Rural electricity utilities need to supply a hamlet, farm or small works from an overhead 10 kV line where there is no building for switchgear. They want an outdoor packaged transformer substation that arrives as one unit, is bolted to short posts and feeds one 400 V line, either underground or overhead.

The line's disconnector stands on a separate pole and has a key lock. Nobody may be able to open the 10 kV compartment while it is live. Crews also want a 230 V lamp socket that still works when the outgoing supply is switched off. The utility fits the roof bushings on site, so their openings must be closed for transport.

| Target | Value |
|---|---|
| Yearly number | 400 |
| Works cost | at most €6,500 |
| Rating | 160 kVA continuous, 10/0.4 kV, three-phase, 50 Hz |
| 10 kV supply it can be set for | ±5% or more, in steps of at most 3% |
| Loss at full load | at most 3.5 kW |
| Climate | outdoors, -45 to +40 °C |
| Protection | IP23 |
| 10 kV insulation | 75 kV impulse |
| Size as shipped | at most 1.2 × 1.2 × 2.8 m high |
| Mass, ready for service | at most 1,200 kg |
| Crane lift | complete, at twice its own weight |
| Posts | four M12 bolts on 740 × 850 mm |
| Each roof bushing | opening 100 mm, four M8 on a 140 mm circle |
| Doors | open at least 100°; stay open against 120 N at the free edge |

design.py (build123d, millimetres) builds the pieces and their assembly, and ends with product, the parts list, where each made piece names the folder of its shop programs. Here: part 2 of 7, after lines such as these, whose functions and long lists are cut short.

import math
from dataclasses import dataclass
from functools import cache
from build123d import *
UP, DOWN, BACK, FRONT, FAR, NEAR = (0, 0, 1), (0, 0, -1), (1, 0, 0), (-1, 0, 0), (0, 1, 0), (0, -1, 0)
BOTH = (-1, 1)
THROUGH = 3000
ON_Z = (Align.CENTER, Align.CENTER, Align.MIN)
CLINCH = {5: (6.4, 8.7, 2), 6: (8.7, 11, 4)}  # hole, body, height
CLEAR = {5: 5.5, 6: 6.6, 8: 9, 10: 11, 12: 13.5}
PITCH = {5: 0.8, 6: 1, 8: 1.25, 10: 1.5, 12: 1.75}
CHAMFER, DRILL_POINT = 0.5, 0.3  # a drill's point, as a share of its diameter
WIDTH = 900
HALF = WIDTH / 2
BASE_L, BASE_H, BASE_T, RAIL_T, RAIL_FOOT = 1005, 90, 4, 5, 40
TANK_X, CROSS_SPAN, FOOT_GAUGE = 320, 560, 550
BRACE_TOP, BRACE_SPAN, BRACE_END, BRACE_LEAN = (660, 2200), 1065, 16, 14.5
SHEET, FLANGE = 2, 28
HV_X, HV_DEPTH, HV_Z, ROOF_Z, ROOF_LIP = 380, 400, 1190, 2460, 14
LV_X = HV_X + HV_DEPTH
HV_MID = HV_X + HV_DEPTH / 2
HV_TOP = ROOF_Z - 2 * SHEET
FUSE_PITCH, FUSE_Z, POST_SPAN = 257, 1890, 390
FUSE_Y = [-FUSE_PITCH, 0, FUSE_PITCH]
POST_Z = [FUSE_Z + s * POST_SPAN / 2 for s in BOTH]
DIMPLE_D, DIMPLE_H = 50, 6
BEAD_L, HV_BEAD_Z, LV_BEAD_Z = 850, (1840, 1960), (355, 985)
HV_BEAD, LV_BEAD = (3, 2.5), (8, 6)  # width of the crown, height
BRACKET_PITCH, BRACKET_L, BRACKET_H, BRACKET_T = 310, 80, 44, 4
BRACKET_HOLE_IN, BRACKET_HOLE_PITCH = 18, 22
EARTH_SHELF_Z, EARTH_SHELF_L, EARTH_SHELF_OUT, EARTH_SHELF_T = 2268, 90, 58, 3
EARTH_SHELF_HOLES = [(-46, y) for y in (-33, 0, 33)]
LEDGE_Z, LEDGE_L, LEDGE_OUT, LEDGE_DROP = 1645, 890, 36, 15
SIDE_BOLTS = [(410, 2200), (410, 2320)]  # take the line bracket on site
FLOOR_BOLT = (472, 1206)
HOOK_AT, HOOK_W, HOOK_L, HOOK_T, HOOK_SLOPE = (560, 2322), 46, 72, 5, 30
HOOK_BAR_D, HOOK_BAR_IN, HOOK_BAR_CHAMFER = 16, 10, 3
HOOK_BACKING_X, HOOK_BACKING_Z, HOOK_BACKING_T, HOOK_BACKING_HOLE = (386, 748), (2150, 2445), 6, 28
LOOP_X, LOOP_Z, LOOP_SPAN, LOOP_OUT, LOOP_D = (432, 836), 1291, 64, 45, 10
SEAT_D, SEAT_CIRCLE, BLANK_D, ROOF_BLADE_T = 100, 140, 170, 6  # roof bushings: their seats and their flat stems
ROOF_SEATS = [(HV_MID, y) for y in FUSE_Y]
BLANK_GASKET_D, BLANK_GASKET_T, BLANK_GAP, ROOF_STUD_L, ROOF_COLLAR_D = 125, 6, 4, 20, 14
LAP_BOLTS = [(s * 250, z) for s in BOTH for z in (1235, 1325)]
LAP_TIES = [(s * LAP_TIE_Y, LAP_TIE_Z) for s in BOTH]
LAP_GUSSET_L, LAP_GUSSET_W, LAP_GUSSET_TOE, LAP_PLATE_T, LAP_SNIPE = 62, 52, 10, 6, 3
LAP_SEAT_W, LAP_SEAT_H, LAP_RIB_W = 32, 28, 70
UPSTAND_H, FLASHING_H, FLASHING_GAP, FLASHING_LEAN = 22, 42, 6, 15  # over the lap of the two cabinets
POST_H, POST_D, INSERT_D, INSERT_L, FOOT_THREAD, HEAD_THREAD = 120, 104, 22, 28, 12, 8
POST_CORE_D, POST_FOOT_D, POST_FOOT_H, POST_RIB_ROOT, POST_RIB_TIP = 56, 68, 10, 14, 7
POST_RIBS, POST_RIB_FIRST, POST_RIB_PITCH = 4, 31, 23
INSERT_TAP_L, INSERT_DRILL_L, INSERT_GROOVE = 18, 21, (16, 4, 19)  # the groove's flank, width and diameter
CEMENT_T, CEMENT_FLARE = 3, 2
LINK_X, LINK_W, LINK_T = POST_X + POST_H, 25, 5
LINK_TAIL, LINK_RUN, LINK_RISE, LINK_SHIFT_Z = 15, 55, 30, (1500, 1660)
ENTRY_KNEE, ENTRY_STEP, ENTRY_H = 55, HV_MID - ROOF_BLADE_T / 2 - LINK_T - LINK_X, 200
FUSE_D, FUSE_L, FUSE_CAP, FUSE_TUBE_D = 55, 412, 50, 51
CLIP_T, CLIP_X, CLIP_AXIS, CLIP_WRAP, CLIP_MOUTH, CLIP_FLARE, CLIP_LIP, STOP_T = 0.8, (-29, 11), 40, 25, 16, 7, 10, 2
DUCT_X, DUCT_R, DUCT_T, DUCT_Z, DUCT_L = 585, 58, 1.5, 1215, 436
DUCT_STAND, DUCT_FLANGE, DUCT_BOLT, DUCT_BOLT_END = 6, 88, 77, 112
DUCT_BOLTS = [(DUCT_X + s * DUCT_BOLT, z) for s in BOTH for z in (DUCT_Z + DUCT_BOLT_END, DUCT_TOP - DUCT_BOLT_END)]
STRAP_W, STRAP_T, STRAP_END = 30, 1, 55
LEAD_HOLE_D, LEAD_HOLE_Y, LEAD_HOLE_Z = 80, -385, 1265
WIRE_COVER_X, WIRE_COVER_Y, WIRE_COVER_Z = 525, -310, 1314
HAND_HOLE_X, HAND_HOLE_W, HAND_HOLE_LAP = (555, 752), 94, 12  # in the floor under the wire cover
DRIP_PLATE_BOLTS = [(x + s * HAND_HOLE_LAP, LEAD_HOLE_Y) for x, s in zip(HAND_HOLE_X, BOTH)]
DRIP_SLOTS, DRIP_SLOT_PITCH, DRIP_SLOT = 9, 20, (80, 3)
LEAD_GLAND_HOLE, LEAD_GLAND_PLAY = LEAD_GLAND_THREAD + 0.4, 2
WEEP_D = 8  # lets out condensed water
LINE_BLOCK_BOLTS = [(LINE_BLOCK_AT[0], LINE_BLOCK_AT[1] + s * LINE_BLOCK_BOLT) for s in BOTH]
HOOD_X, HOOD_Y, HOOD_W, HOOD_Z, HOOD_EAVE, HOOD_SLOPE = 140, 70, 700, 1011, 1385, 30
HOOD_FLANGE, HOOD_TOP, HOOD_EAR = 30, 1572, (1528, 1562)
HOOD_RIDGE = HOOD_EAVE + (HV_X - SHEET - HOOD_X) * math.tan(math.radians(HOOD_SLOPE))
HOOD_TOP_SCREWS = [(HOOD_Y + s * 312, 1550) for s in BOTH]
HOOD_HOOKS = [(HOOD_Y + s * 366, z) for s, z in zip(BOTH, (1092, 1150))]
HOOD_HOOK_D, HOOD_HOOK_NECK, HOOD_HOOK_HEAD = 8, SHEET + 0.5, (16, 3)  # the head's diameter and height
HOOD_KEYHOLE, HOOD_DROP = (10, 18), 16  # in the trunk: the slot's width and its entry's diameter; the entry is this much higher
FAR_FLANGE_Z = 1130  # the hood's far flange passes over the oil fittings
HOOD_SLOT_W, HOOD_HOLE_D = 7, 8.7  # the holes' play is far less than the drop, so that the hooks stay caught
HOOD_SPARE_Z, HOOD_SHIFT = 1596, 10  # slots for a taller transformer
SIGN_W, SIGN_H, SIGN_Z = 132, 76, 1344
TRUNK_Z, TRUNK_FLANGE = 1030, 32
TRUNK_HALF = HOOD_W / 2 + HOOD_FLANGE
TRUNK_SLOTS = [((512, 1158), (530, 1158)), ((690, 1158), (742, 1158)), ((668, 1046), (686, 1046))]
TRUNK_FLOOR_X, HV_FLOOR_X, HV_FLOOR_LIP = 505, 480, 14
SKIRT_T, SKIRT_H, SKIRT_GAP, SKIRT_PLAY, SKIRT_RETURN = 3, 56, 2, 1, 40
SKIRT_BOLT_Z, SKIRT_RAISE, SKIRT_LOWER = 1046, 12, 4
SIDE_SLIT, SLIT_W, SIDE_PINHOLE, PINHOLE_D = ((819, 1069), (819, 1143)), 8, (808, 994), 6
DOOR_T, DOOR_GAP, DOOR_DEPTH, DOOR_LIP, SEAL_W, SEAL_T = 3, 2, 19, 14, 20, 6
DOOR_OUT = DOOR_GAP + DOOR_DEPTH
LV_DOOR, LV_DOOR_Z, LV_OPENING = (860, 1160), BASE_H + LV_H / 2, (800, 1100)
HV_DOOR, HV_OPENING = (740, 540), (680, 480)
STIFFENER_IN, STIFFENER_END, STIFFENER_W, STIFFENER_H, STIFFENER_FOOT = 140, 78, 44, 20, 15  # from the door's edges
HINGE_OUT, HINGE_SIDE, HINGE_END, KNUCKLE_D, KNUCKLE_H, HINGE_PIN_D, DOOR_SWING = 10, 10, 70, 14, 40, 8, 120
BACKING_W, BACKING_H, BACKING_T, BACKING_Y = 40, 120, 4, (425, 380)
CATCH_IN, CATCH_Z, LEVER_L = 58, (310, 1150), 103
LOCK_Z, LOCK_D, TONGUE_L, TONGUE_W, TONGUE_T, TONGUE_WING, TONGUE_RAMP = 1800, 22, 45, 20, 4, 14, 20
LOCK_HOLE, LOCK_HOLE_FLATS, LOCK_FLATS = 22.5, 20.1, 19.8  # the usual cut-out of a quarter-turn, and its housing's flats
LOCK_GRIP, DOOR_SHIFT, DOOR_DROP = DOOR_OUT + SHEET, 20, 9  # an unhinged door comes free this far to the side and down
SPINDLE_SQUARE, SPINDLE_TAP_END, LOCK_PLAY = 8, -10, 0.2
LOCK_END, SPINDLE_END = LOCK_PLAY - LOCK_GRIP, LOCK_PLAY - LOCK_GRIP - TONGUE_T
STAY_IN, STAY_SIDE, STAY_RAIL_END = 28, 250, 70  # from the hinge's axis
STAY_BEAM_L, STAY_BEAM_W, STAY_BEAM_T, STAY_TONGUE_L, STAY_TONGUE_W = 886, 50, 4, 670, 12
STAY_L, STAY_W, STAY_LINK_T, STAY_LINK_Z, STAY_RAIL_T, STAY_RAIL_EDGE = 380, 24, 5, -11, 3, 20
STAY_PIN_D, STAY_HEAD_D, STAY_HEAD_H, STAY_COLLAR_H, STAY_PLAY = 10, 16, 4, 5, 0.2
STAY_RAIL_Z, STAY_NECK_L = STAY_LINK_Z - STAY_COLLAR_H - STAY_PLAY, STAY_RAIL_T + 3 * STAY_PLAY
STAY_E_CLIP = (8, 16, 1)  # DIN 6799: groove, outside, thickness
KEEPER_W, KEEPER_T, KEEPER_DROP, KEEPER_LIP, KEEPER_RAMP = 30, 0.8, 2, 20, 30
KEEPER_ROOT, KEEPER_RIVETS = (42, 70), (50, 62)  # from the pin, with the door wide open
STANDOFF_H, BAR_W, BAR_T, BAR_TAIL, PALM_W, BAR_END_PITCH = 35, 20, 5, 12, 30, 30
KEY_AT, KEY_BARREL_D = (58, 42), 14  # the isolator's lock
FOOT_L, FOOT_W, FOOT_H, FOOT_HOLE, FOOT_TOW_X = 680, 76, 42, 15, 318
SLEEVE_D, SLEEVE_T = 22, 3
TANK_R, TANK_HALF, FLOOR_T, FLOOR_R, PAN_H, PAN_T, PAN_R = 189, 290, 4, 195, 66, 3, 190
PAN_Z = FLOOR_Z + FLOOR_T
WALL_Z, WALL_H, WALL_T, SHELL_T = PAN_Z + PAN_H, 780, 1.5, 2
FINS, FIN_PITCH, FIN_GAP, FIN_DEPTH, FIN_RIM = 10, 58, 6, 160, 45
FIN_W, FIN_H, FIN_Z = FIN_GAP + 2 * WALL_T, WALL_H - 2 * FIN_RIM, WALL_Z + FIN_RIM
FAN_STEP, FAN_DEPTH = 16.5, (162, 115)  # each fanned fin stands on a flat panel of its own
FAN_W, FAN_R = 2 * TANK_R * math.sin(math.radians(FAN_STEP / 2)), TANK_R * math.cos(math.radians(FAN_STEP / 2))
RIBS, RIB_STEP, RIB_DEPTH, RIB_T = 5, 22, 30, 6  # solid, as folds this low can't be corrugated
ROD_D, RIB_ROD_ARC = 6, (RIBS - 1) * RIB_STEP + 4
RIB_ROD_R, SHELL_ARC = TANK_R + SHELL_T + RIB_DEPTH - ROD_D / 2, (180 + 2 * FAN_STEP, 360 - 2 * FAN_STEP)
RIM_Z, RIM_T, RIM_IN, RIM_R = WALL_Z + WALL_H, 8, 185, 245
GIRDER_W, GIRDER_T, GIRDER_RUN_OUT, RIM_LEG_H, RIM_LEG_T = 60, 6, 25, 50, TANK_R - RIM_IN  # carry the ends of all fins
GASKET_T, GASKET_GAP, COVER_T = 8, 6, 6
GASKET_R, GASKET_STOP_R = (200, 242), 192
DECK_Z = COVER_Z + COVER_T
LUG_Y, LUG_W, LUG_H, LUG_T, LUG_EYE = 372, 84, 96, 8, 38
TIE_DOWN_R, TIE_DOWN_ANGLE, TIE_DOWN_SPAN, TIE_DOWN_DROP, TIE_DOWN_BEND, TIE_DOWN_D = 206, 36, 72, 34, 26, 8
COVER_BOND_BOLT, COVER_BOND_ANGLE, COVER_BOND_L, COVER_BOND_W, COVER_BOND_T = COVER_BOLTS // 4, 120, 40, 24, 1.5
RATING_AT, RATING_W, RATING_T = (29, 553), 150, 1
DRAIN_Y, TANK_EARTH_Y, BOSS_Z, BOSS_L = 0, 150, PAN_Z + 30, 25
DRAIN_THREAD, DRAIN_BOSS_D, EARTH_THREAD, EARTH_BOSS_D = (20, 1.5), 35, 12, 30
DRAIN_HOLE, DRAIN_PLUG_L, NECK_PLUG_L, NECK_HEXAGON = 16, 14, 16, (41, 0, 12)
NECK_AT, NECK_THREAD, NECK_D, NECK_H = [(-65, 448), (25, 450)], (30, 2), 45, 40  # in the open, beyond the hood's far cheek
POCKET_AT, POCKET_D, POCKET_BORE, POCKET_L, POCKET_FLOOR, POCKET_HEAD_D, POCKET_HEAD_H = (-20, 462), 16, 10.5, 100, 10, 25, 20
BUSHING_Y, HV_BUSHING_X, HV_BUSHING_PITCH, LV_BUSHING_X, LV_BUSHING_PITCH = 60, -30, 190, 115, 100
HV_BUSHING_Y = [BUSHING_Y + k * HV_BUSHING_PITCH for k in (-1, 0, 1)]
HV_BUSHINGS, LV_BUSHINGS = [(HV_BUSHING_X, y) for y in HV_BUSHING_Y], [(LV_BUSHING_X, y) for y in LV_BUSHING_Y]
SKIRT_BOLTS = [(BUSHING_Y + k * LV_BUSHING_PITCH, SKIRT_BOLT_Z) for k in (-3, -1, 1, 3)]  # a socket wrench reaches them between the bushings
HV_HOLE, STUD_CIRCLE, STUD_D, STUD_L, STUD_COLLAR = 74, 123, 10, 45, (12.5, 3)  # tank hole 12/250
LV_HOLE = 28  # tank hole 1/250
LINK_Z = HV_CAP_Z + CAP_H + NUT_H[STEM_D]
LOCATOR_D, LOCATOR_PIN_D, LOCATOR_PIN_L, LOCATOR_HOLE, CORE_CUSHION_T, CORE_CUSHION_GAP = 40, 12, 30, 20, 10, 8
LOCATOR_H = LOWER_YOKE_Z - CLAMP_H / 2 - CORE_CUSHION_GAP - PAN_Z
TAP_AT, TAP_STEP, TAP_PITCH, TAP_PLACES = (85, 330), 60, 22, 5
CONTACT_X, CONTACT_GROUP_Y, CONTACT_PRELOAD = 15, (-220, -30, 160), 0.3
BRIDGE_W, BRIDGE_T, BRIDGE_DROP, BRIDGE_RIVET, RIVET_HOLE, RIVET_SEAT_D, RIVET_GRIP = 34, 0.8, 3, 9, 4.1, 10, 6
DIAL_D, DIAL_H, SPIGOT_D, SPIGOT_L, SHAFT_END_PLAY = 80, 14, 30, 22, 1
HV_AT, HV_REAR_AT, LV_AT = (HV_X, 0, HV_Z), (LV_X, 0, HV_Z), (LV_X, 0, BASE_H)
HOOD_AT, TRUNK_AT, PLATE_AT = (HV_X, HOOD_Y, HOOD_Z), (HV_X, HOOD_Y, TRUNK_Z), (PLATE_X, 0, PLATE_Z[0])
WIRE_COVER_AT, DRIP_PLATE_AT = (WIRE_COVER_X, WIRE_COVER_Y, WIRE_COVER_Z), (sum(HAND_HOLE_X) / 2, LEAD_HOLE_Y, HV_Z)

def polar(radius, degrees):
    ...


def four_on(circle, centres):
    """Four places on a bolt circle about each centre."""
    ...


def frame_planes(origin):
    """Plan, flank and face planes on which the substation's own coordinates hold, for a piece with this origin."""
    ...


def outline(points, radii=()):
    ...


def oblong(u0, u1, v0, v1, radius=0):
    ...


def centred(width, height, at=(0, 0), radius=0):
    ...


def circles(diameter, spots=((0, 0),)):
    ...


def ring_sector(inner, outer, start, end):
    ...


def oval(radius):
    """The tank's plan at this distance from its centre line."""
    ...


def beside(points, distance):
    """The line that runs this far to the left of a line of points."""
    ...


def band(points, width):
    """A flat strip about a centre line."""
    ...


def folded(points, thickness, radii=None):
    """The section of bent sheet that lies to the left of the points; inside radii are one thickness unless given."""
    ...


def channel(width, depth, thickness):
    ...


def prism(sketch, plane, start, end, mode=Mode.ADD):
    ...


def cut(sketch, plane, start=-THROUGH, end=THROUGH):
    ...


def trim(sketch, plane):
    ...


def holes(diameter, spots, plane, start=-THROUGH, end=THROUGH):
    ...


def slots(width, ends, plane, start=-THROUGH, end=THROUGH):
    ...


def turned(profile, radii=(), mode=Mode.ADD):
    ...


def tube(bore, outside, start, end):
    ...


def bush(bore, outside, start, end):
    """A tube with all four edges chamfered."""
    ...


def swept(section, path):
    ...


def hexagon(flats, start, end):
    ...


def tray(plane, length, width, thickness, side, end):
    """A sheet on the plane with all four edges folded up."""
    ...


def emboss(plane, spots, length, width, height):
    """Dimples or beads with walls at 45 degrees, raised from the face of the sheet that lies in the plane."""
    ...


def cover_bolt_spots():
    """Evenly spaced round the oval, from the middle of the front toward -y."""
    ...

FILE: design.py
def make_lap_flashing():
    """Seam-welded to the HV rear wall, it sheds that wall's rain over the LV roof's upstand."""
    with BuildPart() as flashing:
        prism(folded([(0, ROOF_LIP), (0, 0), (FLASHING_H * math.tan(math.radians(FLASHING_LEAN)), -FLASHING_H)], SHEET), Plane.XZ, -HALF + 3 * SHEET, HALF - 3 * SHEET)
    return flashing.part


@cache
def make_lap_gusset():
    """Welded into a cabinet's corner, it leads the lap's force into the side wall: a pair at each end of a tie bolt, and one under the LV roof at each end of the rib."""
    corners = [(0, LAP_SNIPE), (LAP_SNIPE, 0), (LAP_GUSSET_L, 0), (LAP_GUSSET_L, LAP_SEAT_W), (LAP_GUSSET_TOE, LAP_GUSSET_W), (0, LAP_GUSSET_W)]
    with BuildPart() as gusset:
        prism(outline(corners), Plane.XY, -LAP_PLATE_T / 2, LAP_PLATE_T / 2)
    return gusset.part


@cache
def make_lap_seat():
    """Welded across the ends of a pair of gussets, under a tie bolt's head or washer."""
    with BuildPart() as plate:
        prism(centred(LAP_SEAT_W, LAP_SEAT_H, radius=3), Plane.XY, -LAP_PLATE_T, 0)
        holes(CLEAR[12], [(0, 0)], Plane.XY)
    return plate.part


def make_lap_rib():
    """Welded inside the HV rear wall and to both sides, level with the LV roof, against which the lap's upper edge presses when the substation hangs from its hooks."""
    side, flange = HALF - SHEET, HALF - 2 * SHEET
    end = [(-SHEET, flange - LAP_SNIPE), (-SHEET - LAP_SNIPE, flange), (-FLANGE - SHEET, flange), (-FLANGE - SHEET, side), (-SHEET - LAP_RIB_W, side)]
    with BuildPart() as rib:
        prism(outline(end + [(x, -y) for x, y in end[::-1]]), Plane.XY, -LAP_PLATE_T / 2, LAP_PLATE_T / 2)
    return rib.part


def trunk_side(hook_z):
    plan, flank, face = frame_planes(TRUNK_AT)
    y = HOOD_Y - TRUNK_HALF
    with BuildPart() as side:
        prism(folded([(HV_X, y + TRUNK_FLANGE), (HV_X, y), (LV_X, y), (LV_X, y + TRUNK_FLANGE)], SHEET), plan, TRUNK_Z, HV_Z)
        slots(SLIT_W, TRUNK_SLOTS, flank)
        hook_y, (slot, entry) = HOOD_HOOKS[0][0], HOOD_KEYHOLE
        slots(slot, [((hook_y, hook_z), (hook_y, hook_z + HOOD_DROP))], face, HV_X, HV_X + SHEET)
        holes(entry, [(hook_y, hook_z + HOOD_DROP)], face, HV_X, HV_X + SHEET)
    return side.part


def make_near_trunk_side():
    return trunk_side(HOOD_HOOKS[0][1])


def make_far_trunk_side():
    with BuildPart() as side:
        mirror(trunk_side(HOOD_HOOKS[1][1]), about=Plane.XZ)
    return side.part


def make_trunk_floor():
    """Shuts the trunk between the tank's cover and the LV cabinet; its lip is turned up, so that the cover's bolts pass well under it, and carries the skirt."""
    _, flank, face = frame_planes((TRUNK_FLOOR_X, HOOD_Y, TRUNK_Z))
    half, bend = TRUNK_HALF - SHEET, 2 * SHEET
    with BuildPart() as floor:
        prism(channel(2 * half, FLANGE, SHEET), Plane.YZ, bend, LV_X - bend - TRUNK_FLOOR_X)
        prism(folded([(0, FLANGE), (0, 0), (FLANGE, 0)], SHEET), Plane.XZ, bend - half, half - bend)
        slots(SLIT_W, TRUNK_SLOTS[2:], flank)
        holes(CLINCH[6][0], SKIRT_BOLTS, face)
    return floor.part


def make_trunk_skirt():
    """Shuts the gap between the tank's cover and the trunk's floor and sides, and at its far end turns in behind the hood's cheek.

    It is set down to the cover once the transformer stands, and raised in its slots to let the cover's bolts out.
    """
    plan, _, face = frame_planes((TRUNK_FLOOR_X, HOOD_Y, TRUNK_Z))
    near, far = (HOOD_Y + s * (TRUNK_HALF - SHEET - SKIRT_PLAY) for s in BOTH)
    front, foot = HV_X + SHEET + SKIRT_PLAY, DECK_Z + SKIRT_GAP
    line = [(front, near), (TRUNK_FLOOR_X, near), (TRUNK_FLOOR_X, far), (front, far), (front, far - SKIRT_RETURN)]
    with BuildPart() as skirt:
        prism(folded(line, SKIRT_T), plan, foot, foot + SKIRT_H)
        slots(CLEAR[6], [((y, z - SKIRT_RAISE), (y, z + SKIRT_LOWER)) for y, z in SKIRT_BOLTS], face)
    return skirt.part


def loop_path():
    half = LOOP_SPAN / 2
    with BuildLine(Plane.YZ) as path:
        FilletPolyline((0, -half), (-LOOP_OUT, -half), (-LOOP_OUT, half), (0, half), radius=2 * LOOP_D)
    return path.wire()


@cache
def make_lashing_loop():
    with BuildPart() as loop:
        swept(circles(LOOP_D), loop_path())
    return loop.part


# HV cabinet


def make_hv_shell():
    """The wall toward the transformer and both sides."""
    plan, flank, face = frame_planes(HV_AT)
    posts = [(y, z) for y in FUSE_Y for z in POST_Z]
    inside, mouth = face.offset(HV_X + SHEET), HOOD_W / 2 - SHEET
    with BuildPart() as shell:
        prism(folded([(LV_X, HALF), (HV_X, HALF), (HV_X, -HALF), (LV_X, -HALF)], SHEET), plan, HV_Z, HV_TOP)
        emboss(inside, posts, DIMPLE_D, DIMPLE_D, DIMPLE_H)
        emboss(inside, [(0, z) for z in HV_BEAD_Z], BEAD_L, *HV_BEAD)
        holes(CLEAR[12], posts, face)
        cut(oblong(HOOD_Y - mouth, HOOD_Y + mouth, HV_Z, math.floor(HOOD_RIDGE - SHEET)), face)  # way for the links
        holes(HOOD_HOLE_D, HOOD_TOP_SCREWS, face)
        slots(HOOD_SLOT_W, [((y - HOOD_SHIFT, HOOD_SPARE_Z), (y + HOOD_SHIFT, HOOD_SPARE_Z)) for y, _ in HOOD_TOP_SCREWS], face)
        holes(CLEAR[10], [*SIDE_BOLTS, BRACE_TOP], flank)
        holes(CLEAR[6], [FLOOR_BOLT], flank)
        holes(CLEAR[6], DUCT_BOLTS, flank, 0)
        holes(LEAD_HOLE_D, [(DUCT_X, LEAD_HOLE_Z)], flank, 0)
    return shell.part


def make_hv_rear_wall():
    """With the door opening."""
    plan, _, face = frame_planes(HV_REAR_AT)
    half = HALF - SHEET
    with BuildPart() as wall:
        prism(folded([(LV_X - FLANGE, -half), (LV_X, -half), (LV_X, half), (LV_X - FLANGE, half)], SHEET), plan, HV_Z, HV_TOP)
        cut(centred(*HV_OPENING, (0, FUSE_Z)), face)
        holes(CLEAR[10], LAP_BOLTS, face)
        holes(CLEAR[12], LAP_TIES, face)
        holes(LEAD_GLAND_HOLE, [(LEAD_HOLE_Y, LEAD_HOLE_Z)], face)
        holes(CLEAR[6], LINE_BLOCK_BOLTS, face)
    return wall.part


@cache
def make_long_door_lip():
    with BuildPart() as lip:
        Box(HV_OPENING[0] + 2 * SHEET, SHEET, DOOR_LIP, align=ON_Z)
    return lip.part


@cache
def make_short_door_lip():
    with BuildPart() as lip:
        Box(SHEET, HV_OPENING[1], DOOR_LIP, align=ON_Z)
    return lip.part


def make_hv_floor():
    """Parts the fuses from the LV bars, and stands back from the bushings behind a lip that keeps water off their terminals."""
    plan, flank, _ = frame_planes(HV_AT)
    flat, mouth, bend = HALF - 3 * SHEET, HOOD_W / 2 - SHEET, 2 * SHEET
    lip = [(HV_FLOOR_X, HV_Z + HV_FLOOR_LIP), (HV_FLOOR_X, HV_Z), (HV_FLOOR_X + FLANGE, HV_Z)]
    with BuildPart() as floor:
        prism(channel(WIDTH - 2 * SHEET, FLANGE, SHEET), Plane.YZ, bend, HV_DEPTH - FLANGE - SHEET)
        prism(oblong(SHEET, HV_DEPTH - SHEET, -flat + SHEET, flat - SHEET), Plane.XY, 0, SHEET)
        cut(oblong(HV_X, HV_FLOOR_X + 2 * bend, HOOD_Y - mouth, HOOD_Y + mouth), plan)
        prism(folded(lip, SHEET), flank, bend - mouth - HOOD_Y, mouth - bend - HOOD_Y)
        holes(CLEAR[6], [FLOOR_BOLT], flank)
        holes(WEEP_D, [((HV_X + WIRE_COVER_X) / 2, LEAD_HOLE_Y)], plan)
        cut(oblong(*HAND_HOLE_X, LEAD_HOLE_Y - HAND_HOLE_W / 2, LEAD_HOLE_Y + HAND_HOLE_W / 2, 5), plan)
        holes(CLINCH[6][0], DRIP_PLATE_BOLTS, plan)
    return floor.part


def make_hv_roof():
    plan, _, _ = frame_planes((HV_MID, 0, ROOF_Z))
    with BuildPart() as roof:
        tray(Plane((0, 0, 0), FAR, DOWN), WIDTH + 2 * SHEET, HV_DEPTH + 2 * SHEET, SHEET, ROOF_LIP, ROOF_LIP)
        holes(SEAT_D, ROOF_SEATS, plan)
    return roof.part


@cache
def make_blanking_plate():
    with BuildPart() as plate:
        Cylinder(BLANK_D / 2, SHEET, align=ON_Z)
        holes(CLEAR[8], four_on(SEAT_CIRCLE, [(0, 0)]), Plane.XY)
    return plate.part


@cache
def make_roof_gasket():
    """Sponge ring inside the studs, whose collars stop the plate when it has pressed the ring in by a third."""
    with BuildPart() as gasket:
        tube(SEAT_D, BLANK_GASKET_D, -BLANK_GASKET_T / 2, BLANK_GASKET_T / 2)
    return gasket.part


def make_wire_cover():
    """Seam-welded all round, it walls the HV cabinet's corner off as a pocket that is out of doors: the outgoing leads have their drip loop there."""
    plan, _, face = frame_planes(WIRE_COVER_AT)
    with BuildPart() as cover:
        prism(folded([(LV_X - SHEET, WIRE_COVER_Y), (WIRE_COVER_X, WIRE_COVER_Y), (WIRE_COVER_X, SHEET - HALF)], SHEET), plan, HV_Z + SHEET, WIRE_COVER_Z - SHEET)
        toe = [(2 * SHEET - HALF, HV_Z + 2 * SHEET), (4 * SHEET - HALF, HV_Z)]
        cut(outline([(-HALF, HV_Z), (-HALF, HV_Z + FLANGE), (2 * SHEET - HALF, HV_Z + FLANGE), *toe]), face)  # clears the floor's flange
    return cover.part


def make_wire_cover_lid():
    """Seam-welded on the wire cover and to both walls."""
    plan, _, _ = frame_planes(WIRE_COVER_AT)
    with BuildPart() as lid:
        prism(oblong(WIRE_COVER_X, LV_X - SHEET, SHEET - HALF, WIRE_COVER_Y), plan, WIRE_COVER_Z - SHEET, WIRE_COVER_Z)
        fillet(lid.edges().filter_by(Axis.Z).sort_by_distance((0, 0, 0))[0], 2 * SHEET)
        toe = [(LV_X - 2 * SHEET, 2 * SHEET - HALF), (LV_X, 4 * SHEET - HALF)]
        cut(outline([(LV_X, -HALF), (LV_X - FLANGE, -HALF), (LV_X - FLANGE, 2 * SHEET - HALF), *toe]), plan)  # clears the rear wall's flange
    return lid.part


def make_drip_plate():
    """Shuts the hand hole through which the leads are laid; the rain that follows them falls through its slots."""
    length = HAND_HOLE_X[1] - HAND_HOLE_X[0]
    with BuildPart() as plate:
        prism(centred(length + 4 * HAND_HOLE_LAP, HAND_HOLE_W + 2 * HAND_HOLE_LAP, radius=5), Plane.XY, -SHEET, 0)
        with BuildSketch():
            with GridLocations(DRIP_SLOT_PITCH, 0, DRIP_SLOTS, 1):
                SlotOverall(*DRIP_SLOT, rotation=90)
        extrude(amount=-SHEET, mode=Mode.SUBTRACT)
        holes(CLEAR[6], DRIP_PLATE_BOLTS, frame_planes(DRIP_PLATE_AT)[0])
    return plate.part


@cache
def make_arrester_bracket():
    with BuildPart() as bracket:
        prism(folded([(-BRACKET_L, -BRACKET_T / 2), (0, -BRACKET_T / 2), (0, FLANGE)], BRACKET_T), Plane.XY, -BRACKET_H / 2, BRACKET_H / 2)
        holes(CLEAR[8], [(BRACKET_HOLE_IN - BRACKET_L, s * BRACKET_HOLE_PITCH / 2) for s in BOTH], Plane.XZ)
    return bracket.part


def make_earth_bracket():
    """Takes the earth leads of the three arresters."""
    with BuildPart() as bracket:
        prism(folded([(0, -FLANGE), (0, 0), (-EARTH_SHELF_OUT, 0)], EARTH_SHELF_T), Plane.XZ, -EARTH_SHELF_L / 2, EARTH_SHELF_L / 2)
        holes(CLEAR[8], EARTH_SHELF_HOLES, Plane.XY)
    return bracket.part


def make_drip_ledge():
    with BuildPart() as ledge:
        prism(folded([(-LEDGE_OUT, -LEDGE_DROP), (0, 0), (0, ROOF_LIP)], SHEET), Plane.XZ, -LEDGE_L / 2, LEDGE_L / 2)
    return ledge.part


@cache
def make_sling_hook():
    """A wedge, open below; the long edges of its cheeks lie on the wall."""
    bend, apex = 2 * HOOK_T, polar(HOOK_L * math.cos(math.radians(HOOK_SLOPE)), HOOK_SLOPE)
    with BuildPart() as hook:
        prism(channel(HOOK_W, HOOK_L, HOOK_T), Plane((0, 0, -bend), FAR, BACK), 0, HOOK_L)
        trim(outline([(0, -bend), (HOOK_L, -bend), (HOOK_L, 0), apex, (0, 0)]), Plane.XZ)
    return hook.part


@cache
def make_hook_bar():
    """Welded across a sling hook's mouth to its web and both cheeks; the crane's hook, from a spreader, bears on it with its tip behind it."""
    with BuildPart() as bar:
        Cylinder(HOOK_BAR_D / 2, HOOK_W - 2 * HOOK_T)
        chamfer(bar.edges().filter_by(GeomType.CIRCLE), HOOK_BAR_CHAMFER)
    return bar.part


@cache
def make_hook_backing():
    """Welded all round inside the wall, and plug-welded behind the sling hook, whose pull it carries to the cabinet's corners."""
    _, flank, _ = frame_planes((HOOK_AT[0], 0, HOOK_AT[1]))
    with BuildPart() as backing:
        prism(oblong(*HOOK_BACKING_X, *HOOK_BACKING_Z, 10), flank, -HOOK_BACKING_T / 2, HOOK_BACKING_T / 2)
        holes(HOOK_BACKING_HOLE, [*SIDE_BOLTS, BRACE_TOP], flank)
    return backing.part


@cache
def make_lead_duct():
    """One of two like lengths; its outer end is at z = 0."""
    inner = DUCT_R - DUCT_T
    with BuildPart() as duct:
        prism(Pos(0, -DUCT_STAND) * ring_sector(inner, DUCT_R, 270, 360), Plane.XY, 0, DUCT_L)
        prism(folded([(DUCT_FLANGE, 0), (inner, 0), (inner, -DUCT_STAND)], DUCT_T), Plane.XY, 0, DUCT_L)
        holes(CLEAR[6], [(DUCT_BOLT, DUCT_BOLT_END)], Plane.XZ)
        mirror(about=Plane.YZ)
    return duct.part


@cache
def make_duct_strap():
    with BuildPart() as strap:
        prism(ring_sector(DUCT_R, DUCT_R + STRAP_T, 180, 360), Plane.XY, -STRAP_W / 2, STRAP_W / 2)
    return strap.part


# Hood


def hood_line():
    """The hood's inner face, from its lower edge to the top of its flange."""
    return beside([(HOOD_X, HOOD_Z), (HOOD_X, HOOD_EAVE), (HV_X - SHEET, HOOD_RIDGE), (HV_X - SHEET, HOOD_TOP)], -SHEET)


def make_hood():
    """Its screws come from inside the HV cabinet and end in its nuts, so that nothing can be turned from outside."""
    _, flank, face = frame_planes(HOOD_AT)
    with BuildPart() as hood:
        prism(folded(hood_line(), SHEET), flank, -HOOD_Y - HOOD_W / 2, -HOOD_Y + HOOD_W / 2)
        prism(oblong(HOOD_Y - TRUNK_HALF, HOOD_Y + TRUNK_HALF, *HOOD_EAR), face, HV_X - SHEET, HV_X)
        holes(CLINCH[6][0], HOOD_TOP_SCREWS, face)
    return hood.part


def hood_cheek(hook_z):
    plan, flank, face = frame_planes(HOOD_AT)
    y = HOOD_Y - HOOD_W / 2 + SHEET
    foot, eave, ridge, _ = hood_line()
    shoulder = (HV_X - 3 * SHEET, ridge[1] - 3 * SHEET * math.tan(math.radians(HOOD_SLOPE)))
    with BuildPart() as cheek:
        prism(folded([(HV_X, HOOD_Y - TRUNK_HALF), (HV_X, y), (HOOD_X, y)], SHEET), plan, HOOD_Z, HOOD_TOP)
        trim(outline([eave, foot, (HV_X, HOOD_Z), (HV_X, shoulder[1]), shoulder], [SHEET]), flank)
        holes(HOOD_HOOK_D + 0.2, [(HOOD_HOOKS[0][0], hook_z)], face)
    return cheek.part


def make_near_hood_cheek():
    return hood_cheek(HOOD_HOOKS[0][1])


def make_far_hood_cheek():
    with BuildPart() as cheek:
        mirror(hood_cheek(HOOD_HOOKS[1][1]), about=Plane.XZ)
        cut(oblong(-2 * SHEET, 0, 0, FAR_FLANGE_Z - HOOD_Z), Plane.XZ)
    return cheek.part


@cache
def make_hood_hook():
    """Plug-welded into a cheek's flange; its head drops behind the trunk's flange, and comes free only when the hood is lifted."""
    r, (head, height), neck = HOOD_HOOK_D / 2, HOOD_HOOK_HEAD, HOOD_HOOK_NECK
    with BuildPart() as hook:
        turned([(0, -SHEET), (r, -SHEET), (r, neck), (head / 2, neck), (head / 2, neck + height), (0, neck + height)])
    return hook.part


def make_warning_plate():
    with BuildPart() as plate:
        prism(centred(SIGN_W, SIGN_H, radius=2), Plane.YZ, -RATING_T, 0)
    return plate.part


# Doors; each has its origin in the middle of its outer face


def flatted(diameter, flats):
    """A circle with four flats."""
    with BuildSketch() as sketch:
        Circle(diameter / 2)
        Rectangle(flats, flats, mode=Mode.INTERSECT)
    return sketch.sketch


def door_leaf(size, latch_heights):
    width, height = size
    with BuildPart() as door:
        tray(Plane((0, 0, 0), FAR, FRONT), width, height, DOOR_T, DOOR_DEPTH, DOOR_DEPTH)
        for z in latch_heights:
            cut(Pos(CATCH_IN - width / 2, z) * flatted(LOCK_HOLE, LOCK_HOLE_FLATS), Plane.YZ)
    return door.part


def make_lv_door():
    return door_leaf(LV_DOOR, [z - LV_DOOR_Z for z in CATCH_Z])


def make_hv_door():
    return door_leaf(HV_DOOR, [LOCK_Z - FUSE_Z])


def door_stiffener(door):
    """A hat section, spot-welded inside the door against twisting; a sling goes through it to lift the door."""
    crown, half = STIFFENER_W / 2 - DOOR_T, door[1] / 2 - STIFFENER_END
    side = [(0, STIFFENER_W / 2 + STIFFENER_FOOT), (0, crown), (DOOR_T - STIFFENER_H, crown)]
    with BuildPart() as stiffener:
        prism(folded([(x, -y) for x, y in side] + side[::-1], DOOR_T), Plane.XY, -half, half)
    return stiffener.part


@cache
def make_lv_door_stiffener():
    return door_stiffener(LV_DOOR)


@cache
def make_hv_door_stiffener():
    return door_stiffener(HV_DOOR)

def make_door_seal(width, height):
    """Sponge strip inside a door; the lip round the opening presses it in by a third."""
    with BuildPart() as seal:
        prism(centred(width + SHEET + SEAL_W, height + SHEET + SEAL_W), Plane.YZ, -SEAL_T, 0)
        cut(centred(width + SHEET - SEAL_W, height + SHEET - SEAL_W), Plane.YZ)
    return seal.part


@cache
def make_frame_knuckle():
    """The fixed half of a weld-on hinge."""
    with BuildPart() as half:
        prism(circles(KNUCKLE_D), Plane.XY, -KNUCKLE_H, 0)
        prism(oblong(-HINGE_OUT, 0, -4, 4), Plane.XY, -KNUCKLE_H, -3)
        holes(HINGE_PIN_D, [(0, 0)], Plane.XY)
    return half.part


@cache
def make_door_knuckle():
    with BuildPart() as half:
        prism(circles(KNUCKLE_D), Plane.XY, 0, KNUCKLE_H)
        prism(oblong(-4, 4, -HINGE_SIDE, 0), Plane.XY, 3, KNUCKLE_H)
        holes(HINGE_PIN_D + 0.1, [(0, 0)], Plane.XY)
    return half.part


@cache
def make_hinge_pin():
    r, head = HINGE_PIN_D / 2, KNUCKLE_H + 0.2
    with BuildPart() as pin:
        turned([(0, -KNUCKLE_H), (r - 1, -KNUCKLE_H), (r, 2 - KNUCKLE_H), (r, head), (KNUCKLE_D / 2, head), (KNUCKLE_D / 2, head + 4), (0, head + 4)], [0, 0, 0, 0, 0, 3])
    return pin.part


@cache
def make_hinge_backing():
    """Welded inside the wall behind an upper hinge, on which the stay throws its pull."""
    with BuildPart() as backing:
        prism(oblong(-BACKING_W / 2, BACKING_W / 2, -BACKING_H, 0, 3), Plane.YZ, -BACKING_T, 0)
    return backing.part


@cache
def make_stay_beam():
    """Welded behind the wall and under the opening's upper lip, it takes the stay's pull; it has a pivot hole for either door."""
    half = [(-STAY_BEAM_W, STAY_BEAM_L / 2), (0, STAY_BEAM_L / 2), (0, STAY_TONGUE_L / 2), (STAY_TONGUE_W, STAY_TONGUE_L / 2)]
    with BuildPart() as beam:
        prism(outline(half + [(x, -y) for x, y in half[::-1]], [3, 3, 0, 3, 3, 0, 3, 3]), Plane.XY, -STAY_BEAM_T, 0)
        holes(STAY_PIN_D + STAY_PLAY, [(SHEET + HINGE_OUT - STAY_IN, width / 2 + HINGE_SIDE - STAY_SIDE) for width, _ in (LV_DOOR, HV_DOOR)], Plane.XY)
    return beam.part


@cache
def make_stay_pivot():
    """Plug-welded into the beam; the link hangs on it over an E-clip."""
    (groove, _, thickness), r = STAY_E_CLIP, STAY_PIN_D / 2
    low, end = STAY_LINK_Z - thickness, STAY_LINK_Z - thickness - 2
    neck = [(r, low), (groove / 2, low), (groove / 2, STAY_LINK_Z + 0.05), (r, STAY_LINK_Z + 0.05)]
    with BuildPart() as pivot:
        turned([(0, end), (r - CHAMFER, end), (r, end + CHAMFER), *neck, (r, 0), (0, 0)])
    return pivot.part


@cache
def make_stay_link():
    with BuildPart() as link:
        with BuildSketch():
            SlotCenterPoint((0, -STAY_L / 2), (0, 0), STAY_W)
        extrude(amount=STAY_LINK_T)
        holes(STAY_PIN_D + STAY_PLAY, [(0, 0), (0, -STAY_L)], Plane.XY)
    return link.part


@cache
def make_stay_pin():
    """Plug-welded into the link; its neck runs in the rail's slot, between a collar and a head."""
    r, head, top = STAY_PIN_D / 2, STAY_HEAD_D / 2, -STAY_COLLAR_H - STAY_NECK_L
    neck, end = [(head, top), (r, top), (r, -STAY_COLLAR_H), (head, -STAY_COLLAR_H)], top - STAY_HEAD_H
    with BuildPart() as pin:
        turned([(0, end), (head - CHAMFER, end), (head, end + CHAMFER), *neck, (head, 0), (r, 0), (r, STAY_LINK_T), (0, STAY_LINK_T)])
    return pin.part


def stay_wide_open():
    """Where the link's pin stands along the rail when the door is wide open."""
    pivot = Vector(-STAY_IN, -STAY_SIDE).rotate(Axis.Z, -DOOR_SWING)
    return round(pivot.Y + STAY_SIDE - math.sqrt(STAY_L**2 - (pivot.X + STAY_IN) ** 2), 1)


@cache
def make_stay_rail():
    """On the door; the link's pin meets the end of the slot when the door is wide open."""
    wide_open, door, keyhole = stay_wide_open(), STAY_IN + DOOR_OUT - DOOR_T - HINGE_OUT, (0, -STAY_L - DOOR_SHIFT)
    with BuildPart() as rail:
        prism(folded([(door, -FLANGE), (door, 0), (-STAY_RAIL_EDGE, 0)], STAY_RAIL_T), Plane.XZ, STAY_RAIL_END - STAY_SIDE, STAY_L + DOOR_SHIFT + STAY_W)
        slots(STAY_PIN_D + 2 * STAY_PLAY, [(keyhole, (0, wide_open - STAY_PLAY))], Plane.XY)
        holes(STAY_HEAD_D + 1, [keyhole], Plane.XY)
        holes(RIVET_HOLE, [(0, wide_open + y) for y in KEEPER_RIVETS], Plane.XY)
    return rail.part


@cache
def make_stay_spring():
    """Riveted under the rail; its eye drops over the pin's head and holds the door wide open until a finger draws the lip down."""
    (root, end), (out, down) = KEEPER_ROOT, polar(KEEPER_LIP, KEEPER_RAMP)
    line = [(end, 0), (root, 0), (root - 2 * KEEPER_DROP, -KEEPER_DROP), (-STAY_HEAD_D, -KEEPER_DROP), (-STAY_HEAD_D - out, -KEEPER_DROP - down)]
    with BuildPart() as spring:
        prism(folded(line, KEEPER_T, [4 * KEEPER_T] * 3), Plane.YZ, -KEEPER_W / 2, KEEPER_W / 2)
        holes(STAY_HEAD_D + 2, [(0, 0)], Plane.XY)
        holes(RIVET_HOLE, [(0, y) for y in KEEPER_RIVETS], Plane.XY)
    return spring.part


@cache
def make_lock_body():
    """Quarter-turn housing, keyed in the door by its flats; z = 0 is the door's outer face."""
    with BuildPart() as body:
        turned([(7, LOCK_END), (LOCK_D / 2, LOCK_END), (LOCK_D / 2, 0), (14, 0), (14, 3), (12, 5), (7, 5)])
        with BuildSketch():
            Circle(LOCK_D)
            Rectangle(LOCK_FLATS, LOCK_FLATS, mode=Mode.SUBTRACT)
        extrude(amount=LOCK_END, mode=Mode.SUBTRACT)
    return body.part


def lock_spindle(head):
    turned([(0, -LOCK_GRIP), (6.95, -LOCK_GRIP), (6.95, 5), (12, 5), (12, head), (0, head)], [0, 0, 0, 0, 2])
    prism(centred(SPINDLE_SQUARE, SPINDLE_SQUARE), Plane.XY, SPINDLE_END, -LOCK_GRIP)
    holes(6, [(0, 0)], Plane.XY, -THROUGH, SPINDLE_TAP_END)


@cache
def make_catch_handle():
    """A key cylinder in its hub locks it shut."""
    with BuildPart() as handle:
        lock_spindle(35)
        prism(oblong(-LEVER_L, 0, -9, 9, 7), Plane.XY, 20, 32)
        holes(KEY_BARREL_D, [(0, 0)], Plane.XY, 34)
        cut(centred(2, 8), Plane.XY, 15)
    return handle.part


def make_lock_barrel():
    with BuildPart() as barrel:
        lock_spindle(12)
        prism(oblong(-14, 14, 10, 40, 6), Plane.XZ, -2, 2)  # the key, which is trapped while the door is open, is drawn as part of the barrel
    return barrel.part


@cache
def make_tongue():
    """Its wings are ramps that draw the door onto its seal."""
    half, (out, down) = TONGUE_W / 2, polar(TONGUE_WING, -TONGUE_RAMP)
    wing = [(half + 2 + out, down), (half + 2, 0)]
    with BuildPart() as tongue:
        prism(outline([(-TONGUE_L, -half), (half, -half), (half, half), (-TONGUE_L, half)], [0, 8, 8]), Plane.XY, -TONGUE_T, 0)
        prism(folded(wing + [(-y, z) for y, z in wing[::-1]], TONGUE_T), Plane.YZ, -TONGUE_L, -TONGUE_W)
        cut(centred(SPINDLE_SQUARE + LOCK_PLAY, SPINDLE_SQUARE + LOCK_PLAY), Plane.XY)
    return tongue.part


# Fuse gear; z points away from the wall and x to the fuse's nearer end


@cache
def make_post_insulator():
    """Four sheds give 260 of creepage; the pockets widen inward and so hold the cement."""
    rib, core, foot, mouth, depth = POST_D / 2, POST_CORE_D / 2, POST_FOOT_D / 2, INSERT_D / 2 + CEMENT_T, INSERT_L + CEMENT_T
    root, tip, levels = POST_RIB_ROOT / 2, POST_RIB_TIP / 2, [POST_RIB_FIRST + k * POST_RIB_PITCH for k in range(POST_RIBS)]
    ribs = [p for z in levels for p in ((core, z - root), (rib, z - tip), (rib, z + tip), (core, z + root))]
    outside = [(foot, 0), (foot, POST_FOOT_H), (core, POST_FOOT_H + foot - core), *ribs, (core, POST_H)]
    pocket = [(0, depth), (mouth + CEMENT_FLARE, depth), (mouth, 0)]
    with BuildPart() as insulator:
        turned(outside + [(r, POST_H - z) for r, z in pocket[::-1]] + pocket, [3] * len(outside) + [0, CEMENT_T, 0] * 2)
    return insulator.part


def insert_flank():
    """An insert's outside, from its face to its blind end: knurled against turning, and grooved against a pull."""
    r, (flank, width, groove) = INSERT_D / 2, INSERT_GROOVE
    return [(r, 0), (r, flank), (groove / 2, flank), (groove / 2, flank + width), (r, flank + width), (r, INSERT_L), (0, INSERT_L)]


def post_insert(size):
    r, core = size / 2, round(size - PITCH[size], 1)
    with BuildPart() as insert:
        turned([(0, INSERT_DRILL_L + DRILL_POINT * core), (core / 2, INSERT_DRILL_L), (core / 2, INSERT_TAP_L), (r, INSERT_TAP_L), (r, 0), *insert_flank()])
        chamfer(insert.edges().filter_by(GeomType.CIRCLE).group_by(Axis.Z)[0], CHAMFER)
    return insert.part


@cache
def make_foot_insert():
    return post_insert(FOOT_THREAD)


@cache
def make_head_insert():
    return post_insert(HEAD_THREAD)


@cache
def make_insert_cement():
    """Poured round an insert that a jig holds in its pocket."""
    mouth, depth = INSERT_D / 2 + CEMENT_T, INSERT_L + CEMENT_T
    with BuildPart() as cement:
        turned([(0, depth), (mouth + CEMENT_FLARE, depth), (mouth, 0), *insert_flank()], [0, CEMENT_T])
    return cement.part


@cache
def make_fuse_stop():
    reach = (FUSE_L - POST_SPAN) / 2 + 1 + STOP_T
    with BuildPart() as stop:
        prism(folded([(CLIP_X[0], 0), (reach, 0), (reach, CLIP_AXIS)], STOP_T), Plane.XZ, -LINK_W / 2, LINK_W / 2)
        holes(CLEAR[8], [(0, 0)], Plane.XY)
    return stop.part


@cache
def make_fuse_clip():
    """Two jaws that wrap the 55 cap, with lips that lead it in."""
    radius, slope = FUSE_D / 2 - CONTACT_PRELOAD, math.tan(math.radians(CLIP_WRAP))
    widest = radius / math.cos(math.radians(CLIP_WRAP))
    mouth = widest - CLIP_MOUTH * slope
    jaw = [(mouth + CLIP_FLARE, CLIP_AXIS + CLIP_MOUTH + CLIP_LIP), (mouth, CLIP_AXIS + CLIP_MOUTH), (widest, CLIP_AXIS), (widest - (CLIP_AXIS - CLIP_T) * slope, CLIP_T)]
    with BuildPart() as clip:
        prism(folded(jaw + [(-y, z) for y, z in jaw[::-1]], CLIP_T, [2, radius, 2, 2, radius, 2]), Plane.YZ, *CLIP_X)
        holes(CLEAR[8], [(0, 0)], Plane.XY)
    return clip.part


@cache
def make_fuse():
    end = [(0, FUSE_L / 2), (FUSE_D / 2, FUSE_L / 2), (FUSE_D / 2, FUSE_L / 2 - FUSE_CAP), (FUSE_TUBE_D / 2, FUSE_L / 2 - FUSE_CAP)]
    with BuildPart() as fuse:
        turned(end + [(r, -z) for r, z in end[::-1]], [0, 1, 0, 0, 0, 0, 1])
    return fuse.part


@cache
def make_entry_link():
    """From the upper clip to the roof bushing: bar end 25."""
    with BuildPart() as link:
        prism(folded([(ENTRY_STEP, ENTRY_H), (ENTRY_STEP, ENTRY_KNEE + ENTRY_STEP), (0, ENTRY_KNEE), (0, -LINK_W / 2)], LINK_T), Plane.XZ, -LINK_W / 2, LINK_W / 2)
        holes(CLEAR[8], [(0, 0)], Plane.YZ)
        holes(CLEAR[10], [(0, ENTRY_H - LINK_W / 2 - k * BAR_END_PITCH) for k in range(2)], Plane.YZ)
    return link.part


def hv_link(phase):
    """From a transformer bushing, at the origin, to the lower clip of its fuse."""
    x, y = TANK_X + HV_BUSHING_X, HV_BUSHING_Y[phase]
    _, flank, face = frame_planes((x, y, LINK_Z))
    top, knee = POST_Z[0] + LINK_W / 2, LINK_Z + (LINK_X + LINK_T - x - LINK_RUN) * math.tan(math.radians(LINK_RISE))
    with BuildPart() as link:
        prism(folded([(x - LINK_TAIL, LINK_Z), (x + LINK_RUN, LINK_Z), (LINK_X + LINK_T, knee), (LINK_X + LINK_T, top)], LINK_T), flank, -HALF, HALF)
        trim(band([(y, LINK_Z), (y, LINK_SHIFT_Z[0]), (FUSE_Y[phase], LINK_SHIFT_Z[1]), (FUSE_Y[phase], top)], LINK_W), face)
        holes(CLEAR[12], [(0, 0)], Plane.XY)
        holes(CLEAR[8], [(FUSE_Y[phase], POST_Z[0])], face)
    return link.part


def make_hv_link_a():
    return hv_link(0)


def make_hv_link_b():
    return hv_link(1)


def make_hv_link_c():
    return hv_link(2)


# Tank


@cache
def make_tank_foot():
    """A channel with its web under the tank's floor, a bolt hole over each cross member and a towing hole at each end."""
    with BuildPart() as foot:
        prism(channel(FOOT_W, FOOT_H, BASE_T), Plane((0, 0, 0), FAR, FRONT), -FOOT_L / 2, FOOT_L / 2)
        holes(FOOT_HOLE, [(s * x, 0) for s in BOTH for x in (CROSS_SPAN / 2, FOOT_TOW_X)], Plane.XY)
    return foot.part


@cache
def make_foot_sleeve():
    """Welded under a foot's web, so that the bolt doesn't draw the web in."""
    with BuildPart() as sleeve:
        tube(SLEEVE_D - 2 * SLEEVE_T, SLEEVE_D, 0, FOOT_H - BASE_T)
    return sleeve.part


def make_tank_floor():
    with BuildPart() as floor:
        prism(oval(FLOOR_R), Plane.XY, 0, FLOOR_T)
    return floor.part


@cache
def make_pan_end():
    with BuildPart() as end:
        prism(ring_sector(PAN_R - PAN_T, PAN_R, 180, 360), Plane.XY, 0, PAN_H)
    return end.part


def make_pan_front():
    with BuildPart() as side:
        Box(PAN_T, 2 * TANK_HALF, PAN_H, align=ON_Z)
    return side.part


def make_pan_rear():
    with BuildPart() as side:
        add(make_pan_front())
        holes(DRAIN_HOLE, [(DRAIN_Y, BOSS_Z - PAN_Z)], Plane.YZ)
    return side.part


def fin_wall(length, count, depth):
    """Strip folded into hollow fins toward +y, open to the oil."""
    first = (length - (count - 1) * FIN_PITCH) / 2
    with BuildPart() as wall:
        Box(length, WALL_T, WALL_H, align=Align.MIN)
        with Locations(*[(first + k * FIN_PITCH, 0, WALL_H / 2) for k in range(count)]):
            Box(FIN_W, WALL_T + depth, FIN_H, align=(Align.CENTER, Align.MIN, Align.CENTER))
            Box(FIN_GAP, depth, FIN_H - 2 * WALL_T, align=(Align.CENTER, Align.MIN, Align.CENTER), mode=Mode.SUBTRACT)
    return wall.part


@cache
def make_fin_wall():
    return fin_wall(2 * TANK_HALF, FINS, FIN_DEPTH)


@cache
def make_deep_fin_panel():
    return fin_wall(FAN_W, 1, FAN_DEPTH[0])


@cache
def make_shallow_fin_panel():
    return fin_wall(FAN_W, 1, FAN_DEPTH[1])


@cache
def make_end_shell():
    with BuildPart() as shell:
        prism(ring_sector(TANK_R, TANK_R + SHELL_T, *SHELL_ARC), Plane.XY, 0, WALL_H)
    return shell.part


@cache
def make_end_rib():
    with BuildPart() as rib:
        prism(oblong(0, RIB_DEPTH, -RIB_T / 2, RIB_T / 2), Plane.XY, 0, FIN_H)
    return rib.part


def fin_rod_path():
    tips = [polar(FAN_R + WALL_T + depth - ROD_D / 2, 180 + (k + 0.5) * FAN_STEP) for k, depth in enumerate(FAN_DEPTH)]
    half = [(x, y - TANK_HALF) for x, y in tips]
    with BuildLine() as path:
        FilletPolyline(*half[::-1], *[(x, -y) for x, y in half], radius=2 * ROD_D)
    return path.wire()


@cache
def make_fin_rod():
    """Ties the tips of the fins on one side."""
    with BuildPart() as rod:
        swept(circles(ROD_D), fin_rod_path())
    return rod.part


@cache
def make_rib_rod():
    with BuildPart() as rod:
        revolve(Plane.XZ * circles(ROD_D, [(RIB_ROD_R, 0)]), Axis.Z, RIB_ROD_ARC)
    return rod.part


def make_tank_rim():
    with BuildPart() as rim:
        prism(oval(RIM_R), Plane.XY, 0, RIM_T)
        cut(oval(RIM_IN), Plane.XY)
        holes(CLEAR[10], cover_bolt_spots(), Plane.XY)
    return rim.part


def fan_corners():
    """Inside the wall, from the end of a straight side round its fanned panels to the end shell."""
    return [(x, y - TANK_HALF) for x, y in (polar(TANK_R, 180 + k * FAN_STEP) for k in range(len(FAN_DEPTH) + 1))]


@cache
def make_rim_leg():
    """Makes the rim an angle behind the straight and the fanned fins, whose upper ends it takes off the thin band above them; welded along all its edges."""
    half = fan_corners()
    with BuildPart() as leg:
        prism(folded([(x, -y) for x, y in half[::-1]] + half, RIM_LEG_T), Plane.XY, -RIM_LEG_H, 0)
    return leg.part


@cache
def make_wall_girder():
    """Welded inside the wall at the fins' lower ends, whose load it carries to the end shells, on which it runs out."""
    *edge, (x, y) = fan_corners()
    half = [*edge, (x, y), (x, y - GIRDER_RUN_OUT), (GIRDER_W - TANK_R, y - GIRDER_RUN_OUT)]
    with BuildPart() as girder:
        prism(outline(half + [(u, -v) for u, v in half[::-1]]), Plane.XY, -GIRDER_T, 0)
        trim(oval(TANK_R), Plane.XY)
    return girder.part


def tie_down_path():
    half = TIE_DOWN_SPAN / 2
    with BuildLine(Plane.XZ) as path:
        FilletPolyline((-half, 0), (-half, -TIE_DOWN_DROP), (half, -TIE_DOWN_DROP), (half, 0), radius=TIE_DOWN_BEND)
    return path.wire()


@cache
def make_tie_down_loop():
    """Hangs under the rim and takes the lashings in transport."""
    with BuildPart() as loop:
        swept(circles(TIE_DOWN_D), tie_down_path())
    return loop.part


def gasket_stop_path():
    with BuildLine() as path:
        leg = Line((-GASKET_STOP_R, -1), (-GASKET_STOP_R, -TANK_HALF))
        bow = JernArc(leg @ 1, leg % 1, GASKET_STOP_R, 180)
        Line(bow @ 1, (GASKET_STOP_R, -1))
    return path.wire()


@cache
def make_gasket_stop():
    """Square bar on the rim: the cover comes down on it, and it keeps the gasket out of the tank."""
    with BuildPart() as stop:
        swept(centred(GASKET_GAP, GASKET_GAP), gasket_stop_path())
    return stop.part


@cache
def make_locating_pin():
    """Stands on the tank's floor; its cone finds a wide hole in the lower clamp, where it only limits the core's sway."""
    foot, pin, top = LOCATOR_D / 2, LOCATOR_PIN_D / 2, LOCATOR_H + LOCATOR_PIN_L
    with BuildPart() as locator:
        turned([(0, 0), (foot, 0), (foot, LOCATOR_H - CHAMFER), (foot - CHAMFER, LOCATOR_H), (pin, LOCATOR_H), (pin, top - LOCATOR_PIN_L / 2), (pin / 3, top), (0, top)])
    return locator.part


@cache
def make_core_cushion():
    """Between a locating pin's shoulder and the lower clamp."""
    with BuildPart() as cushion:
        tube(LOCATOR_PIN_D + 1, LOCATOR_D + 4, -CORE_CUSHION_T / 2, CORE_CUSHION_T / 2)
    return cushion.part


def make_cover_gasket():
    """Drawn free; the bolts squeeze it by a quarter."""
    with BuildPart() as gasket:
        prism(oval(GASKET_R[1]), Plane.XY, -GASKET_T / 2, GASKET_T / 2)
        cut(oval(GASKET_R[0]), Plane.XY)
        holes(CLEAR[10], cover_bolt_spots(), Plane.XY)
    return gasket.part


def make_rating_plate():
    with BuildPart() as plate:
        prism(centred(RATING_W, RATING_W, radius=3), Plane.YZ, -RATING_T, 0)
    return plate.part


def make_drain_boss():
    with BuildPart() as boss:
        bush(DRAIN_THREAD[0], DRAIN_BOSS_D, 0, BOSS_L)
    return boss.part


def make_drain_plug():
    r = DRAIN_THREAD[0] / 2
    with BuildPart() as plug:
        turned([(0, -DRAIN_PLUG_L), (r, -DRAIN_PLUG_L), (r, 0), (14, 0), (14, 4), (0, 4)])
        hexagon(19, 4, 14)
    return plug.part


def make_earth_boss():
    with BuildPart() as boss:
        bush(EARTH_THREAD, EARTH_BOSS_D, 0, BOSS_L)
    return boss.part


# Cover and what stands on it


def make_tank_cover():
    with BuildPart() as cover:
        prism(oval(RIM_R), Plane.XY, 0, COVER_T)
        holes(CLEAR[10], cover_bolt_spots(), Plane.XY)
        holes(HV_HOLE, HV_BUSHINGS, Plane.XY)
        holes(LV_HOLE, LV_BUSHINGS, Plane.XY)
        holes(SPIGOT_D + 0.5, [*NECK_AT, TAP_AT], Plane.XY)
        holes(POCKET_D + 0.5, [POCKET_AT], Plane.XY)
    return cover.part


def make_cover_earth_link():
    """Bridges the gasket, from the cover's earth stud to a bolt of the rim."""
    with BuildPart() as link:
        with BuildSketch():
            SlotCenterPoint((COVER_BOND_L / 2, 0), (0, 0), COVER_BOND_W)
        extrude(amount=COVER_BOND_T)
        holes(CLEAR[10], [(0, 0)], Plane.XY)
        holes(CLEAR[6], [(COVER_BOND_L, 0)], Plane.XY)
    return link.part


@cache
def make_lifting_lug():
    eye = LUG_H - LUG_W / 2
    with BuildPart() as lug:
        with BuildSketch(Plane.YZ):
            Rectangle(LUG_W, eye, align=(Align.CENTER, Align.MIN))
            with Locations((0, eye)):
                Circle(LUG_W / 2)
                Circle(LUG_EYE / 2, mode=Mode.SUBTRACT)
        extrude(amount=LUG_T / 2, both=True)
    return lug.part
